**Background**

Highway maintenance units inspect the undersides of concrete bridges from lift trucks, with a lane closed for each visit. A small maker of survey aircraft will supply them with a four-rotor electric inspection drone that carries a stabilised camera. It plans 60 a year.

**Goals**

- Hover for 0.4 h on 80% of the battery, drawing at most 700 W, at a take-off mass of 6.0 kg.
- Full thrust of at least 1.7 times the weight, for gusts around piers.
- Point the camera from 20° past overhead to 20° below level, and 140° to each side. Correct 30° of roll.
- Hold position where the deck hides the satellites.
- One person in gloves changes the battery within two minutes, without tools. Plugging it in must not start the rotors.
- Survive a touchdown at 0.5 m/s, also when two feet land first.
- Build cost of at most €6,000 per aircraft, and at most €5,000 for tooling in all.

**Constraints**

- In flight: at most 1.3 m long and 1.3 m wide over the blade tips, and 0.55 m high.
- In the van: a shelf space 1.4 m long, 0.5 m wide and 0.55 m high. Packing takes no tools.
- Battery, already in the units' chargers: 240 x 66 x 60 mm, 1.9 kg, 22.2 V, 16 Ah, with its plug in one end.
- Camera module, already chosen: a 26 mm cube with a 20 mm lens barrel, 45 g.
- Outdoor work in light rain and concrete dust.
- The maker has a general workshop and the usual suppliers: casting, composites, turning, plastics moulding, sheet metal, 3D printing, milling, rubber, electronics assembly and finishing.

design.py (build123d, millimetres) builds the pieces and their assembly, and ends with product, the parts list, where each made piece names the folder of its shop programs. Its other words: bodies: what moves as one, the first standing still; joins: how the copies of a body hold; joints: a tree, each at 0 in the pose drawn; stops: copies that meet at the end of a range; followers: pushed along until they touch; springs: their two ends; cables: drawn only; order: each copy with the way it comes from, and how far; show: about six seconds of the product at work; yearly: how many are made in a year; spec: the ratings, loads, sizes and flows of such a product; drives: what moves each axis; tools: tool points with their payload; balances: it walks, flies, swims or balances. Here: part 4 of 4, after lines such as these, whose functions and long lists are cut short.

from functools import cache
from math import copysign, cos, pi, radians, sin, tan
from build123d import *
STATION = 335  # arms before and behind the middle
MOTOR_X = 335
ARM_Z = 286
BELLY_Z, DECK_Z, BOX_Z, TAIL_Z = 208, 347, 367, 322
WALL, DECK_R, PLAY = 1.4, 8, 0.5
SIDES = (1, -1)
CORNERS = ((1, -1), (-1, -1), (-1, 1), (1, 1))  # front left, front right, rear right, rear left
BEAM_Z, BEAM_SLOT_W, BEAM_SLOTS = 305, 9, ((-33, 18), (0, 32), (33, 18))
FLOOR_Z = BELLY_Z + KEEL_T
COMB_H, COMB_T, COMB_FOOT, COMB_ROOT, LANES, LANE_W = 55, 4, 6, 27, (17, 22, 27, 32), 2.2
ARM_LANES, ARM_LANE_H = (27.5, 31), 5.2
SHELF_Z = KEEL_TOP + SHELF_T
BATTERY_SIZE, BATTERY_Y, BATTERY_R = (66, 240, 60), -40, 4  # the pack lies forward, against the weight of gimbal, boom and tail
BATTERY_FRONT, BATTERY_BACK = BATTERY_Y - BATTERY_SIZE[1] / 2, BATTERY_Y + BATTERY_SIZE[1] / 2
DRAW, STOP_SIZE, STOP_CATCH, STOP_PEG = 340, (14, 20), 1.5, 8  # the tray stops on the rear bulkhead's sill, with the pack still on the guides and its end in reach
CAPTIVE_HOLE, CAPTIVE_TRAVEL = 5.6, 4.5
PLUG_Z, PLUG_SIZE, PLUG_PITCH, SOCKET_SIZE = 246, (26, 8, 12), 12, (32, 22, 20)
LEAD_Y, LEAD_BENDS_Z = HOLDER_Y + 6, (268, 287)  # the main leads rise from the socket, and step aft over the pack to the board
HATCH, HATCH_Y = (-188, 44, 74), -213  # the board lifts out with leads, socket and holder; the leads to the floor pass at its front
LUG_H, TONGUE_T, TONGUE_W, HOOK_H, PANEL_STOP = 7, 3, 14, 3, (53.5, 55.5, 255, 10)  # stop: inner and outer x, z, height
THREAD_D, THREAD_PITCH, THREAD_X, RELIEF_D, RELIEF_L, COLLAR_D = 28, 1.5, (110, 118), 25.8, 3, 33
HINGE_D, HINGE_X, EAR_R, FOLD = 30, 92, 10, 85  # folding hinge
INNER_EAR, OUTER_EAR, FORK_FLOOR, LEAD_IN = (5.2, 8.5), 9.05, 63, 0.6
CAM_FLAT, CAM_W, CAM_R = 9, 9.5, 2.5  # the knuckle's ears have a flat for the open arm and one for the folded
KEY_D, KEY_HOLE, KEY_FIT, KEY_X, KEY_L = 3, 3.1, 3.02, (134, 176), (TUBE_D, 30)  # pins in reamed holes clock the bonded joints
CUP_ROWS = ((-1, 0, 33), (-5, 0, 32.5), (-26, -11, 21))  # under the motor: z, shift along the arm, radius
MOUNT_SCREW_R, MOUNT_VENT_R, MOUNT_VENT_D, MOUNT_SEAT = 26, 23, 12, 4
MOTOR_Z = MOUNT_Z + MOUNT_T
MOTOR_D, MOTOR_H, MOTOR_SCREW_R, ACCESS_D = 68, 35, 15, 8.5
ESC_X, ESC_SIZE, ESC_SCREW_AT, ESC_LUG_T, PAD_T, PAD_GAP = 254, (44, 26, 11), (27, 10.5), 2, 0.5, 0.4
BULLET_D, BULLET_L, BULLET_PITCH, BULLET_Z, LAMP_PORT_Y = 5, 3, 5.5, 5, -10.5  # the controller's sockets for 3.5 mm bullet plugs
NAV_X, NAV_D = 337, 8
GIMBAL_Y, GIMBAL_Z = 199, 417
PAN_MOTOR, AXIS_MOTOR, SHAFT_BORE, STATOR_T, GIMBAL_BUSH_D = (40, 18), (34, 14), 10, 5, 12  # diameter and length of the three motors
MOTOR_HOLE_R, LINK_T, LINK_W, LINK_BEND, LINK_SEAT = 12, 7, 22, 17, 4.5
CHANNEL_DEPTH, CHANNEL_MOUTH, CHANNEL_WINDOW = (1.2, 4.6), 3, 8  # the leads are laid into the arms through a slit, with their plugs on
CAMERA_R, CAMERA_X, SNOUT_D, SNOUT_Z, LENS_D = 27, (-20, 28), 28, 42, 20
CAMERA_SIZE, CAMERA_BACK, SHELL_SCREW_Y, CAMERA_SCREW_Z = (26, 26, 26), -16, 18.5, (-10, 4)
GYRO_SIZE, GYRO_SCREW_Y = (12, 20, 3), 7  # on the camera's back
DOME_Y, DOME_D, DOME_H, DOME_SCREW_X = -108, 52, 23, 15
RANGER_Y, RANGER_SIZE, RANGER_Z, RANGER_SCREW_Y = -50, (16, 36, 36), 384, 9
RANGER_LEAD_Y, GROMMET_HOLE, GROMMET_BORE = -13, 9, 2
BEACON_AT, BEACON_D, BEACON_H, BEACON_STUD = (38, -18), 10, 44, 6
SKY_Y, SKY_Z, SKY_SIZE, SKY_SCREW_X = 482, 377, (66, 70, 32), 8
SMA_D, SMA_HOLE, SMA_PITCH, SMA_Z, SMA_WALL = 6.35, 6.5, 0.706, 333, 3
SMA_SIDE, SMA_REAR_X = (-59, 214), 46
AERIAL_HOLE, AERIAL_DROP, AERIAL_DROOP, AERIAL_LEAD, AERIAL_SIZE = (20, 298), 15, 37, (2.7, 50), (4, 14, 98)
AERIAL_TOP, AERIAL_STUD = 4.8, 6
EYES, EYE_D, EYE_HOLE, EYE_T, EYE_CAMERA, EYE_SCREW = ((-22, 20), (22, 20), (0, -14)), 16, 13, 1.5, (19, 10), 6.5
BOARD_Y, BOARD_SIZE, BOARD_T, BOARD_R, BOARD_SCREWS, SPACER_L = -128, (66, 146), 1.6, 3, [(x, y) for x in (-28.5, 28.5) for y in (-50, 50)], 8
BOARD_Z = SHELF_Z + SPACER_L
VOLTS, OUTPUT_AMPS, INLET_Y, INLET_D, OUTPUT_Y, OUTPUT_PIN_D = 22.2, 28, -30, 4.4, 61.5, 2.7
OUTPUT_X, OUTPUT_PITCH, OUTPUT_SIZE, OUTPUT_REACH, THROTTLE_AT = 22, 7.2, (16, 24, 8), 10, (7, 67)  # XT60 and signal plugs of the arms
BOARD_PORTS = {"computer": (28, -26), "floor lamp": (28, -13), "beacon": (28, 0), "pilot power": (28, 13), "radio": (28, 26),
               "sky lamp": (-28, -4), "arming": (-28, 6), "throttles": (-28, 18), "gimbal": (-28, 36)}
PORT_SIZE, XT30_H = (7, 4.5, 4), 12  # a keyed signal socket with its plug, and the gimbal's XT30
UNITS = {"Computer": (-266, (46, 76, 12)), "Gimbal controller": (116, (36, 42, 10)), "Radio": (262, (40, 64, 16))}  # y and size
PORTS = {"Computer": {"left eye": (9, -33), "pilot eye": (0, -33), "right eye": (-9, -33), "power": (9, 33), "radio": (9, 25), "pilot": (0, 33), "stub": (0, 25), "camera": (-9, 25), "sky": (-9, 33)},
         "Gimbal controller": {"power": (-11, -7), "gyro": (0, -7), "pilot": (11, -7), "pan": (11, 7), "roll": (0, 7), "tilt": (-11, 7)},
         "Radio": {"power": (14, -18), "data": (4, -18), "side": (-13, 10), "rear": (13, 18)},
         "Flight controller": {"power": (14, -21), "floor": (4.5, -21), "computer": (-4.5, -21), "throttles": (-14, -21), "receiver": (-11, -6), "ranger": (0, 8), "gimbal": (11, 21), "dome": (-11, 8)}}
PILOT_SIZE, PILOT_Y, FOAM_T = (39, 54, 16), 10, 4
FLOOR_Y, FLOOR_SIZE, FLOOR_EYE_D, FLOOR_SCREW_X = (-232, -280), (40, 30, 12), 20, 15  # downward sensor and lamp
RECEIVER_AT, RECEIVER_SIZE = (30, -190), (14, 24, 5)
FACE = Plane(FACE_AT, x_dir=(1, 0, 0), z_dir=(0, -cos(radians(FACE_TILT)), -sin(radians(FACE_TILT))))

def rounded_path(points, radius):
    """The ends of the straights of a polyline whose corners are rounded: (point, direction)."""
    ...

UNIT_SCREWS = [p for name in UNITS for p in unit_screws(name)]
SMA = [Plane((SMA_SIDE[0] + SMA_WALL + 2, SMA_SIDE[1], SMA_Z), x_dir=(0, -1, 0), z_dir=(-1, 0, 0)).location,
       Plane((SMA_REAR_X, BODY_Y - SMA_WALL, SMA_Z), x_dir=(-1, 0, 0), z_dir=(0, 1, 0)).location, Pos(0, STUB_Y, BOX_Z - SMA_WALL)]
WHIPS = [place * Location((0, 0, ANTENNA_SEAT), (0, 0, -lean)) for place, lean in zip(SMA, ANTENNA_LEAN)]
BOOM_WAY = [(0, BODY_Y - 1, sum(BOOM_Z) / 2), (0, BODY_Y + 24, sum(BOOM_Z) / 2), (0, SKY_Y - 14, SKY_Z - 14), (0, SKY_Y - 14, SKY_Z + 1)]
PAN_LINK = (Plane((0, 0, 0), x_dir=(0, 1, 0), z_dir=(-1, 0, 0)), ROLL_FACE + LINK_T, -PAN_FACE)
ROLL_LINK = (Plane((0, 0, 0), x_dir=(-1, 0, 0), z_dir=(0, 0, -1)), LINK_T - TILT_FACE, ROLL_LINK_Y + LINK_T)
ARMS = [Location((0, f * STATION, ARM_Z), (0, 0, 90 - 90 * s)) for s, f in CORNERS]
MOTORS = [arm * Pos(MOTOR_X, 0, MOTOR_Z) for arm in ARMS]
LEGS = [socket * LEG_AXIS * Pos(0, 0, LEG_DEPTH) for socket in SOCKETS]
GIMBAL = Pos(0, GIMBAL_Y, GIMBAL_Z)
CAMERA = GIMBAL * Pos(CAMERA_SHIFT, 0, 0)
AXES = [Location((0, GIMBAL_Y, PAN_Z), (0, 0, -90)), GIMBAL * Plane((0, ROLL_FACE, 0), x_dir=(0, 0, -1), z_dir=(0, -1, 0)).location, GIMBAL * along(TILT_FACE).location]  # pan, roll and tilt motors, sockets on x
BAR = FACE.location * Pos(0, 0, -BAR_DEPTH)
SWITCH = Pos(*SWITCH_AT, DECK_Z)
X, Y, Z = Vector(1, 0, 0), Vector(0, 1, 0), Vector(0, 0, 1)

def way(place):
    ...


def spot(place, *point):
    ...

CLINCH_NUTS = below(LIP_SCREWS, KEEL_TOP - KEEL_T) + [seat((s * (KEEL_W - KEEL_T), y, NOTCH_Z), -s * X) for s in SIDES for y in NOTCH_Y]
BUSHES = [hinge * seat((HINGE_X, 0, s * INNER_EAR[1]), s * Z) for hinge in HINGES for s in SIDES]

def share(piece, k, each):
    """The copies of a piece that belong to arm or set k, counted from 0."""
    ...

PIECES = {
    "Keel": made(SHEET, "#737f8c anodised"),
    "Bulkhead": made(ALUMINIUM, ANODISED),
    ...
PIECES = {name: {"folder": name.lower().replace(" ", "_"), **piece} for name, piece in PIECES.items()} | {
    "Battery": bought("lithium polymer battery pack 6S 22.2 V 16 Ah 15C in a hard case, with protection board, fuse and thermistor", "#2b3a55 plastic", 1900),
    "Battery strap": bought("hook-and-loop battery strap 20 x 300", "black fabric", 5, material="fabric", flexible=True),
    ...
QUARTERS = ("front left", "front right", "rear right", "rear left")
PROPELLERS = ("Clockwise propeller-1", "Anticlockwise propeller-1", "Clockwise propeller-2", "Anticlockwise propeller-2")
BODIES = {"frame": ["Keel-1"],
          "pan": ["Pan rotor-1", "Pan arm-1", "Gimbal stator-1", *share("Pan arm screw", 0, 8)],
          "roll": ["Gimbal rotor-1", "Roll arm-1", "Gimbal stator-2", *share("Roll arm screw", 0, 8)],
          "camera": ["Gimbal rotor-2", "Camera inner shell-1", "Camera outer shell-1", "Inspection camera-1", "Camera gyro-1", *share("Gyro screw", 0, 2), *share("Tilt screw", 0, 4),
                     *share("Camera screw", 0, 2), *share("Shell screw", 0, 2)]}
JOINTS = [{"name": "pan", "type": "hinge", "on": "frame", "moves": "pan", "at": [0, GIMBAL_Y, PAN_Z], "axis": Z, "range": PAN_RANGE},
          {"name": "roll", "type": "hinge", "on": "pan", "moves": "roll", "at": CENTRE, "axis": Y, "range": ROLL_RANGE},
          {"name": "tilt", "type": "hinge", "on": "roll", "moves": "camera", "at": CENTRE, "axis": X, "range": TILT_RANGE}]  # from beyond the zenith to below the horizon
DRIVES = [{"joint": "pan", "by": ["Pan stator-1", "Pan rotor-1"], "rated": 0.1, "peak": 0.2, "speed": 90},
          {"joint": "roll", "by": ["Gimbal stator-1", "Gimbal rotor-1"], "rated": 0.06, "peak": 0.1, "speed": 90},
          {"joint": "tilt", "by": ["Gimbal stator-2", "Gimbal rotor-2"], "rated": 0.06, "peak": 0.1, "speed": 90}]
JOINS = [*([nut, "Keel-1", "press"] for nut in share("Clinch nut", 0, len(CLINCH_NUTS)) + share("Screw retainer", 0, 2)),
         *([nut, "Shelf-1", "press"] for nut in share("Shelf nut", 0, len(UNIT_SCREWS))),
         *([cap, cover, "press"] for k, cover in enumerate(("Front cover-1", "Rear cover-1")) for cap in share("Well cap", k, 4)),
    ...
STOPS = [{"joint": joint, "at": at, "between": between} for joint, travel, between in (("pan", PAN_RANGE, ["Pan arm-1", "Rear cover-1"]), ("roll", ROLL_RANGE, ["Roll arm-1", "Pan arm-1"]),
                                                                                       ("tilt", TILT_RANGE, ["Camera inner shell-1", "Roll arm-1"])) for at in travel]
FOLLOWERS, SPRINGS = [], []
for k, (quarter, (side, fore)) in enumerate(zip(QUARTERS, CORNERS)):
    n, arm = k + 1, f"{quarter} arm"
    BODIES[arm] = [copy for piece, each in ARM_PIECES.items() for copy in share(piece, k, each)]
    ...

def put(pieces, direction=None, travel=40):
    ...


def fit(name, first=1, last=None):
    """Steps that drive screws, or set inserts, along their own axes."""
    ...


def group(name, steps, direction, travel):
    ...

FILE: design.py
# An arm's harness is fed in from the fuselage, small plugs first, and plugged to the motor unit before that slides into the pod.
def arm_steps(k):
    n, out, leg = k + 1, CORNERS[k][0] * X, way(LEGS[k])
    four, two = (4 * k + 1, 4 * k + 4), (2 * k + 1, 2 * k + 2)
    return [
        put(f"Root dowel-{n}", out, 12),
        *group(f"hinge {n}", [put(f"Knuckle-{n}"), *(put(f"Hinge bush-{i + 1}", way(BUSHES[i]), 15) for i in (2 * k, 2 * k + 1)), {"put": [f"Sleeve ring-{n}"], "in_place": "opened"},
                              *group(f"fork {n}", [put(f"Root fork-{n}"), put(f"Fold spring-{n}", out, 45), put(f"Fold plunger-{n}", out, 55)], -out, 40),
                              *(put(f"Hinge pin-{i + 1}", way(BUSHES[i]), 15) for i in (2 * k, 2 * k + 1)), put(f"Knuckle cable bush-{n}", out, 50),
                              put(f"Arm tube-{n}", out), put(f"Knuckle pin-{n}", Z)], out, 40),
        *fit("Root screw", *four), put(f"Lock sleeve-{n}", out, 170),
        *group(f"socket {n}", [put(f"Leg socket-{n}"), put(f"Leg dowel-{n}", -out, 15)], out, 40), *fit("Socket screw", *two), put(f"Leg-{n}", -leg), *fit("Clamp screw", n, n), put(f"Foot-{n}", -leg),
        *group(f"pod {n}", [put(f"Arm pod-{n}"), put(f"Navigation lamp-{n}", -Z)], out, 70), put(f"Pod pin-{n}", Z),
        {"group": f"motor unit {n}", "steps": [put(f"Motor mount-{n}"), put([f"Motor stator-{n}", f"Motor winding-{n}", *share("Motor bearing", k, 2), f"Motor rotor-{n}"], Z, 50), *fit("Motor screw", *four),
                                               put(f"Thermal pad-{n}", Z), put(f"Speed controller-{n}", Z), *fit("Controller screw", *two)]},
        {"put": [f"@motor unit {n}"], "path": [5 * Z, 160 * out]}, put(share("Mount screw", k, 4), -Z, 35)]


ORDER = [
    put("Keel-1"), *(put(f"Clinch nut-{i + 1}", way(place), 8) for i, place in enumerate(CLINCH_NUTS)), *(put([f"Screw retainer-{n}", f"Thumb screw-{n}"], -Z, 10) for n in (1, 2)),
    put("Aerial-1", -Z), put("Aerial nut-1", Z, 10),
    *(put(guide, Y, 540) for guide in (*share("Battery guide", 0, 2), "Left entry guide-1", "Right entry guide-1")), *fit("Guide screw"),
    put(share("Bulkhead", 0, 2), Z, 100), *fit("Belly screw"), put("Sill ramp-1", Z),
    put(["Flow sensor-1", "Landing lamp-1"], Z, 100), {"put": ["Receiver-1"], "path": [10 * Z, -20 * X, 90 * Z]}, *fit("Floor screw", 1, 4),
    *group("shelf", [put("Shelf-1"), put([*share("Shelf nut", 0, len(UNIT_SCREWS)), "Battery pad-2"], -Z, 15), put(["Foam pad-1", *share("Spacer", 0, 4)], Z), *fit("Spacer screw")], Z, 60),
    *fit("Shelf screw"), *fit("Tie screw"), put(["Computer-1", "Gimbal controller-1", "Radio-1", "Flight controller-1"], Z), *fit("Unit screw"),
    *group("connector", [put("Socket holder-1"), *fit("Holder insert"), put("Battery socket-1", Y), *fit("Connector screw")], Z, 100), *fit("Floor screw", 5),
    *group("board", [put("Power board-1"), put(share("Arm plug", 0, 4), Z)], Z, 40), *fit("Board screw"),
    put("Side panel-1", X), put("Side panel-2", -X), *fit("Panel screw"),
    *(step for k in range(4) for step in arm_steps(k)),
    put(share("Cable comb", 0, 4), Z), *fit("Comb screw"),
    *group("head", [put("Head-1"), *fit("Head insert"), put(share("Eye window", 0, 3), FACE.z_dir, 10),
                    {"group": "eyes", "steps": [put("Camera bar-1"), put(share("Eye camera", 0, 3), FACE.z_dir), *fit("Eye screw")]},
                    {"put": ["@eyes"], "path": [-6 * FACE.z_dir, -10 * Z, 90 * Y]}, *fit("Bar screw")], -Y, 70),
    *fit("Head screw"), *fit("Chin screw"),
    *group("rear deck", [
        put("Rear cover-1"), put("Seam seal-1", Z, 60), *(step for i, place in enumerate(SMA) for step in (put(f"Antenna socket-{i + 1}", -way(place), 35), put(f"Antenna nut-{i + 1}", way(place), 20))),
        put("Arming switch-1", Z, 30), put("Switch nut-1", -Z, 20),
        *group("boom", [put("Sensor boom-1"), *fit("Boom insert"), put("Sky camera-1", Z), *fit("Sky screw")], Y, 30), put(share("Boom screw", 0, 4), -Y, 30),
        *group("gimbal base", [put("Gimbal plate-1"), put("Gimbal cable bush-1", -Z, 10), put(["Pan stator-1", "Pan rotor-1"], Z), *fit("Pan base screw"), put(share("Damper", 0, 4), Z), *fit("Damper screw", 5)], -Z, 100),
        *fit("Damper screw", 1, 4), put("Pan arm-1", Z), *fit("Pan arm screw", 1, 4),
        put(["Gimbal stator-1", "Gimbal rotor-1"], -Y), *fit("Pan arm screw", 5), put("Roll arm-1", -Y, 15), *fit("Roll arm screw", 1, 4),
        put(["Gimbal stator-2", "Gimbal rotor-2"], X), *fit("Roll arm screw", 5), put("Camera inner shell-1", X, 60), *fit("Tilt screw"),
        *group("camera", [put("Inspection camera-1"), put("Camera gyro-1", -Z, 10), *fit("Gyro screw"), put("Camera outer shell-1", X), *fit("Camera screw")], X, 50), *fit("Shell screw"),
        *(put(f"Antenna-{i + 1}", way(place), 20) for i, place in enumerate(WHIPS)), put("Stub antenna-1", Z, 20)], Z, 100), *fit("Cover screw", 5),
    *group("front deck", [put("Front cover-1"), put(share("Deck grommet", 0, 2), Z, 10), put("Satellite receiver-1", Z),
                          *group("rangefinder", [put("Pedestal-1"), *fit("Pedestal insert"), put("Rangefinder-1", Z), *fit("Rangefinder screw")], Z, 30), *fit("Deck screw"),
                          put("Beacon-1", Z), put("Beacon nut-1", -Z, 12)], Z, 100), *fit("Cover screw", 1, 4), put(share("Well cap", 0, 8), Z, 10),
    put(PROPELLERS, Z), put(share("Propeller cap", 0, 4), Z), *fit("Propeller screw"),
    {"group": "battery", "steps": [put("Battery tray-1"), put([*share("Battery chock", 0, 2), "Tray handle-1", "Tray latch-1"], Z), *fit("Chock screw"), *fit("Handle screw"), put("Tray stop-1", -Z, 10),
                                   put("Battery pad-1", -Y, 15), put("Battery-1", Z), {"put": share("Battery strap", 0, 2), "in_place": "tied"}]},
    {"put": ["@battery"], "path": [(DRAW - 1) * Y, (STOP_CATCH + 0.2) * Z, 220 * Y]},
    {"group": "tail", "steps": [put("Tail door-1"), *fit("Tail insert")]},
    {"put": ["@tail"], "path": [(HOOK_H + PLAY) * Z, 110 * Y], "aside": {screw: -CAPTIVE_TRAVEL * Z for screw in share("Thumb screw", 0, 2)}},
]

# ---------------------------------------------------------------- wiring
#   Main switch and stop: a pack that is plugged in leaves everything off. The guarded button, held for 2 s, switches all drives and rails on, or cuts them.
#   The board latches that state, so an open contact or a loose plug changes nothing, and the flight controller's FLYING line holds it on from take-off to landing.
#   Running rotors are stopped from a distance, by the transmitter's kill.
#   Each rotor: XT60 on the board -> two 14 AWG leads (28 A peak) with bullet plugs -> 40 A speed controller -> three phase leads with bullet plugs -> motor.
#   The XT60 passes the bulkhead's bore, so an arm comes off with its harness. The speed controller also lights the navigation lamp.
#   Throttles: flight controller -> six cores, with FLYING -> board -> a twisted pair to each speed controller.
# 12 V, 3 A from the board's first regulator: computer with its fan, radio, landing lamp and beacon, a lead each.
# 12 V, 5 A from the second: gimbal controller (3.6 A peak, XT30 and 20 AWG) and sky camera.
#   The gimbal controller closes its loop on the camera's gyro. It drives the pan, roll and tilt motors and reads their encoders, a lead each on Pico-Lock plugs (2.5 A); they have no brakes.
# 5 V, 3 A from the third: flight controller, by six cores that also bring the pack's volts and amps.
#   It feeds and reads satellite receiver, rangefinder, flow sensor and control receiver, by four cores each.
#   The computer feeds and reads the three eye cameras and the inspection camera by USB, reads the sky camera, sends by the radio's two coaxial leads, and has the stub antenna for downloads.
# Leads to the covers and the motor units are 100 mm longer, so that these come off far enough to be unplugged, and the gimbal's have a slack loop; they are drawn taut
RED, DARK, WHITE, BLUE, YELLOW = "red rubber", "black rubber", "white rubber", "blue rubber", "yellow rubber"
MAIN_D, ARM_LEAD_D, PHASE_D, GIMBAL_LEAD_D, SIGNAL_D, HEAVY_D, FINE_D, CORE_D = 6.3, 3.2, 2.8, 2.2, 2, 1.8, 1.4, 1.2


def lead(d, finish, *runs):
    """A cable along runs (body, points), with its corners bent to a little over three diameters."""
    corners = [(body, Vector(point)) for body, points in runs for point in points]
    bodies = [corners[0][0], *(body for body, _ in corners[1:-1] for _ in range(2)), corners[-1][0]]
    ends = rounded_path([point for _, point in corners], 3.3 * d)
    return {"d": d, "finish": finish, "through": [[body, point, direction] for body, (point, direction) in zip(bodies, ends)]}


def port(unit, name):
    """Where a lead leaves a plug on the power board or on a unit of the shelf."""
    if unit == "Power board":
        x, y = BOARD_PORTS[name]
        return Vector(x, BOARD_Y + y, BOARD_Z + BOARD_T + (XT30_H if name == "gimbal" else PORT_SIZE[2]))
    (y0, size), floor = ((PILOT_Y, PILOT_SIZE), SHELF_Z + FOAM_T) if unit == "Flight controller" else (UNITS[unit], SHELF_Z)
    x, y = PORTS[unit][name]
    return Vector(x, y0 + y, floor + size[2] + PORT_SIZE[2])


def over(start, z, *via):
    """Up from a plug to the height z, and level through the points via (x, y)."""
    return [start, (start.X, start.Y, z), *((x, y, z) for x, y in via)]


def span(finish, start, end, z, *via):
    """A signal lead inside the fuselage that runs level at z from one end to the other."""
    end = Vector(end)
    return lead(SIGNAL_D, finish, ("frame", [*over(start, z, *via, (end.X, end.Y)), end]))


def pair(points, shift=(1, 1, 0), d=CORE_D):
    """A red and a black core side by side."""
    return [lead(d, finish, ("frame", [Vector(point) + s * Vector(shift) * d * 0.55 for point in points])) for s, finish in zip(SIDES, (RED, DARK))]


def supply(start, end, z, *via, **cores):
    return pair([*over(start, z, *via, (end.X, end.Y)), end], **cores)


def lane(side, k, y0, y1):
    """A straight run through slot k of the combs on one side."""
    return (side * LANES[k], y0), (side * LANES[k], y1)


def arm_leads(k):
    (s, f), arm, body = CORNERS[k], ARMS[k], f"{QUARTERS[k]} arm"
    edge, top, low = BOARD_Y + f * (BOARD_SIZE[1] / 2 + OUTPUT_REACH), BOARD_Z + BOARD_T, SHELF_Z + 2
    inlet, outlet, esc_z = ESC_X - ESC_SIZE[0] / 2 - BULLET_L, ESC_X + ESC_SIZE[0] / 2 + BULLET_L, MOTOR_Z + BULLET_Z

    def out(track, y, z, spread, lift):
        """Along the shelf, through plunger and hinge and past both pins of the tube to the speed controller."""
        at = lambda x, y, z: (s * x, f * (STATION + y), ARM_Z + z)
        socket = 0 if lift else copysign(BULLET_PITCH, spread)
        return [("frame", [(s * track, edge + f * 56, z), at(track, y, z - ARM_Z), at(FORK_FLOOR, y, lift - 1), at(HINGE_X - CAM_FLAT - 3, y, lift - 1)]),
                (body, [at(THREAD_X[0] + 3, y, lift - 1), at(KEY_X[0] - 6, spread, lift), at(KEY_X[1] + 12, spread, lift), at(inlet - 6, socket, esc_z), at(inlet, socket, esc_z)])]

    leads = [lead(ARM_LEAD_D, finish, ("frame", [(s * x, edge, top + 4), (s * x, edge + f * 4, top + 4), (s * track, edge + f * 20, top + 4)]), *out(track, y, low, spread, 0))
             for finish, (x, track, y, spread) in zip((DARK, RED)[::s * f], ((OUTPUT_X + OUTPUT_PITCH / 2, ARM_LANES[1], -1.7, -3.6), (OUTPUT_X - OUTPUT_PITCH / 2, ARM_LANES[0], 1.7, 3.6)))]
    throttle = Vector(s * THROTTLE_AT[0], BOARD_Y + f * THROTTLE_AT[1], top + PORT_SIZE[2])
    leads.append(lead(FINE_D, WHITE, ("frame", over(throttle, top + 11, (throttle.X, edge + f * 2), (s * 27, edge + f * 24))), *out(sum(ARM_LANES) / 2, 0, low + 2.3, 3.6, 3)))
    leads += [lead(PHASE_D, finish, (body, [spot(arm, outlet, i * BULLET_PITCH, esc_z), spot(arm, outlet + 4, i * BULLET_PITCH, esc_z), spot(arm, MOTOR_X - MOTOR_D / 2 - 6, 3 * i, MOTOR_Z + 4),
                                            spot(arm, MOTOR_X - MOTOR_D / 2, 3 * i, MOTOR_Z + 4)])) for i, finish in enumerate((RED, YELLOW, BLUE), -1)]
    vent, lamp = MOTOR_X - MOUNT_VENT_R, CUP_ROWS[-1][0] + 6
    leads.append(lead(1, DARK, (body, [spot(arm, *point) for point in ((outlet, LAMP_PORT_Y, esc_z), (outlet + 4, LAMP_PORT_Y, esc_z), (outlet + 9, -19.5, 3), (outlet + 9, -19.5, -8), (vent, 0, -12),
                                                                       (NAV_X, 0, -12), (NAV_X, 0, lamp))])))
    return leads


def in_channel(shape, track, to_motor=False):
    """Along an arm's channel from its first axis to its second, or out of the window to the socket of the motor that it carries."""
    (plane, u, v), depth = shape, sum(CHANNEL_DEPTH) / 2
    cut, socket = (LINK_BEND - depth) * (1 - tan(pi / 8)), u - LINK_T - STATOR_T + PORT_SIZE[1] / 2
    rest = [(socket, v - depth), (socket, AXIS_MOTOR[0] / 2 + PORT_SIZE[2])] if to_motor else [(u - depth - cut, v - depth), (u - depth, v - depth - cut), (u - depth, 0)]
    return [spot(GIMBAL * plane.location, *point, track) for point in [(0, v - depth), *rest]]


def gimbal_lead(start, z, tracks, via=(), end=(), d=GIMBAL_LEAD_D):
    """From a plug, up the hollow pan shaft and along a track in each arm that it passes: to that arm's motor, or on to an end in the camera."""
    runs = [(body, in_channel(shape, track, not end and n == len(tracks))) for n, (body, shape, track) in enumerate(zip(("pan", "roll"), (PAN_LINK, ROLL_LINK), tracks), 1)]
    return lead(d, DARK, ("frame", over(start, z, *via, (-tracks[0], GIMBAL_Y))), *runs, ("camera", [spot(CAMERA, *point) for point in end]))


def eye_lead(name, k):
    start, (x, y) = port("Computer", name), EYES[k]
    return lead(SIGNAL_D, BLUE, ("frame", [*over(start, start.Z + 10), (start.X, -STATION + 14, BEAM_Z), (start.X, -STATION - 18, BEAM_Z), spot(BAR, x, y, -16), spot(BAR, x, y, 0)]))


BOARD, PILOT_UNIT, COMPUTER, GIMBAL_UNIT = "Power board", "Flight controller", "Computer", "Gimbal controller"
FLOOR_TOP = FLOOR_Z + FLOOR_SIZE[2] + PORT_SIZE[2]
MAIN_WAY = ((LEAD_Y, PLUG_Z + SOCKET_SIZE[2] / 2), (LEAD_Y, LEAD_BENDS_Z[0]), (BOARD_Y + INLET_Y, LEAD_BENDS_Z[1]), (BOARD_Y + INLET_Y, BOARD_Z))
BOOM_LEAD = lambda x: [(x, *point[1:]) for point in (*BOOM_WAY[1:-1], (0, BOOM_WAY[-1][1], SKY_Z))]
PAN_SOCKET = spot(AXES[0], PAN_MOTOR[0] / 2 + PORT_SIZE[2], 0, STATOR_T - PORT_SIZE[1] / 2)
CAMERA_SOCKET, GYRO_Z = -CAMERA_SIZE[0] / 2 - PORT_SIZE[2], CAMERA_BACK - GYRO_SIZE[2] / 2
CABLES = [
    *(lead(MAIN_D, finish, ("frame", [(s * PLUG_PITCH / 2, y, z) for y, z in MAIN_WAY])) for s, finish in ((1, RED), (-1, DARK))),
    *(cable for k in range(4) for cable in arm_leads(k)),
    *supply(port(BOARD, "computer"), port(COMPUTER, "power"), 318),
    span(RED, port(BOARD, "pilot power"), port(PILOT_UNIT, "power"), 321),
    span(RED, port(BOARD, "radio"), port("Radio", "power"), 317, *lane(1, 1, -70, 215)),
    *supply(port(BOARD, "gimbal"), port(GIMBAL_UNIT, "power"), 318, *lane(-1, 1, -60, 70), shift=(0, 1, 1), d=HEAVY_D),
    *supply(port(BOARD, "beacon"), Vector(*BEACON_AT, DECK_Z - 7), 326, (28, -70)),
    span(WHITE, port(BOARD, "throttles"), port(PILOT_UNIT, "throttles"), 321),
    span(WHITE, port(PILOT_UNIT, "computer"), port(COMPUTER, "pilot"), 324, (-4.5, -80)),
    span(WHITE, port(PILOT_UNIT, "gimbal"), port(GIMBAL_UNIT, "pilot"), 321),
    span(WHITE, port(PILOT_UNIT, "dome"), (0, DOME_Y, DECK_Z + 2), 338),
    span(BLUE, port(COMPUTER, "radio"), port("Radio", "data"), 330, *lane(1, 0, -150, 215)),
    *pair([*over(port(BOARD, "floor lamp"), 321, (10, HATCH_Y)), (10, HATCH_Y, 250), (0, FLOOR_Y[1], 250), (0, FLOOR_Y[1], FLOOR_TOP)], (1, 0, 0)),
    lead(SIGNAL_D, WHITE, ("frame", [*over(port(PILOT_UNIT, "floor"), 327, (4.5, -150), (1, HATCH_Y + 6)), (1, HATCH_Y + 6, 240), (0, FLOOR_Y[0], 240), (0, FLOOR_Y[0], FLOOR_TOP)])),
    lead(SIGNAL_D, WHITE, ("frame", [*over(port(PILOT_UNIT, "ranger"), 333, (0, RANGER_LEAD_Y)), (0, RANGER_LEAD_Y, DECK_Z + 26), (0, RANGER_Y + RANGER_SIZE[1] / 2, RANGER_Z + 14)])),
    lead(SIGNAL_D, WHITE, ("frame", [*over(port(PILOT_UNIT, "receiver"), 336, (-14, -150), (-10, HATCH_Y)), (-10, HATCH_Y, 230), (*RECEIVER_AT, 230), (*RECEIVER_AT, FLOOR_Z + RECEIVER_SIZE[2])])),
    span(YELLOW, port(BOARD, "arming"), spot(SWITCH, 0, 0, -20), 315, *lane(-1, 3, -112, 0)),
    lead(SIGNAL_D, RED, ("frame", [*over(port(BOARD, "sky lamp"), 330, *lane(-1, 2, -100, 300)), (-1.2, 345, BOOM_WAY[0][2]), *BOOM_LEAD(-1.2)])),
    lead(SIGNAL_D, BLUE, ("frame", [*over(port(COMPUTER, "sky"), 333, *lane(-1, 0, -200, 290)), (1.2, 335, BOOM_WAY[0][2]), *BOOM_LEAD(1.2)])),
    *(eye_lead(name, k) for k, name in enumerate(("right eye", "left eye", "pilot eye"))),
    lead(SIGNAL_D, DARK, ("frame", [*over(port("Radio", "side"), 322), (-24, SMA_SIDE[1], 322), (-38, SMA_SIDE[1], SMA_Z), spot(SMA[0], 0, 0, -7)])),
    lead(SIGNAL_D, DARK, ("frame", [*over(port("Radio", "rear"), 322), (SMA_REAR_X, 345, SMA_Z), spot(SMA[1], 0, 0, -7)])),
    span(DARK, port(COMPUTER, "stub"), spot(SMA[2], 0, 0, -7), 339, *lane(1, 2, -140, 75)),
    lead(GIMBAL_LEAD_D, DARK, ("frame", [*over(port(GIMBAL_UNIT, "pan"), 330, (0, PAN_SOCKET.Y - 22)), (0, PAN_SOCKET.Y - 12, PAN_SOCKET.Z), PAN_SOCKET])),
    gimbal_lead(port(GIMBAL_UNIT, "roll"), 322, (-1.2,)),
    gimbal_lead(port(GIMBAL_UNIT, "tilt"), 319, (3.4, -2.4)),
    gimbal_lead(port(COMPUTER, "camera"), 340.5, (1.1, 0), lane(-1, 0, -200, 70), [(CAMERA_SOCKET, 0, 0)]),
    gimbal_lead(port(GIMBAL_UNIT, "gyro"), 326, (-3.2, 3.4), end=[(CAMERA_SOCKET + 2, 0, -3.4), (CAMERA_SOCKET + 2, 0, GYRO_Z), (-GYRO_SIZE[0] / 2 - PORT_SIZE[2], 0, GYRO_Z)], d=FINE_D),
    lead(1.1, DARK, ("frame", [(RECEIVER_AT[0], RECEIVER_AT[1] + RECEIVER_SIZE[1] / 2, FLOOR_Z + 3), (RECEIVER_AT[0], 240, FLOOR_Z + 3), (AERIAL_HOLE[0], 275, FLOOR_Z + 5.3), (AERIAL_HOLE[0], AERIAL_HOLE[1] - 2, FLOOR_Z + 5.3),
                               (AERIAL_HOLE[0], AERIAL_HOLE[1] + 1, BELLY_Z + AERIAL_TOP)])),
]

SPIN = lambda turns: {f"{quarter} rotor": 360 * turns for quarter in QUARTERS}
THRUST, PLUG_PUSH, LANDING = 32, 60, 90  # newtons: a rotor at full throttle, plugging the pack in, and what a touchdown at 0.5 m/s adds to the pack's weight

product = {
    "name": "Bridge inspection quadcopter",
    "yearly": 60,
    "pieces": PIECES,
    "bodies": BODIES,
    "joins": JOINS,
    "joints": JOINTS,
    "stops": STOPS,
    "followers": FOLLOWERS,
    "springs": SPRINGS,
    "drives": DRIVES,
    "tools": [{"on": "Inspection camera-1", "at": spot(CAMERA, 0, 0, SNOUT_Z), "payload_kg": 0}],
    "balances": True,
    "cables": CABLES,
    "order": ORDER,
    "show": [{"move": SPIN(2), "seconds": 1},
             {"move": SPIN(6) | {"tilt": 110}, "seconds": 1.2, "steady": True},
             {"move": SPIN(10) | {"pan": 120, "tilt": 70, "roll": 20}, "seconds": 1.2, "steady": True},
             {"move": SPIN(16) | {"pan": -120, "tilt": -25, "roll": -20}, "seconds": 1.8, "steady": True},
             {"move": SPIN(20) | {"pan": 0, "tilt": 0, "roll": 0}, "seconds": 1.2, "steady": True}],
    "spec": {"grams": 6000,
             "volts": VOLTS, "watts": 700, "run_hours": 0.4,
             "loads": [*({"on": f"Motor mount-{k + 1}", "newtons": THRUST, "way": Z, "at": MOTORS[k].position} for k in range(4)),
                       {"on": "Battery socket-1", "newtons": PLUG_PUSH, "way": -Y, "at": [0, BATTERY_FRONT, PLUG_Z]},
                       {"on": "Battery-1", "newtons": LANDING, "way": -Z, "at": [0, BATTERY_Y, PLUG_Z]}]},
}
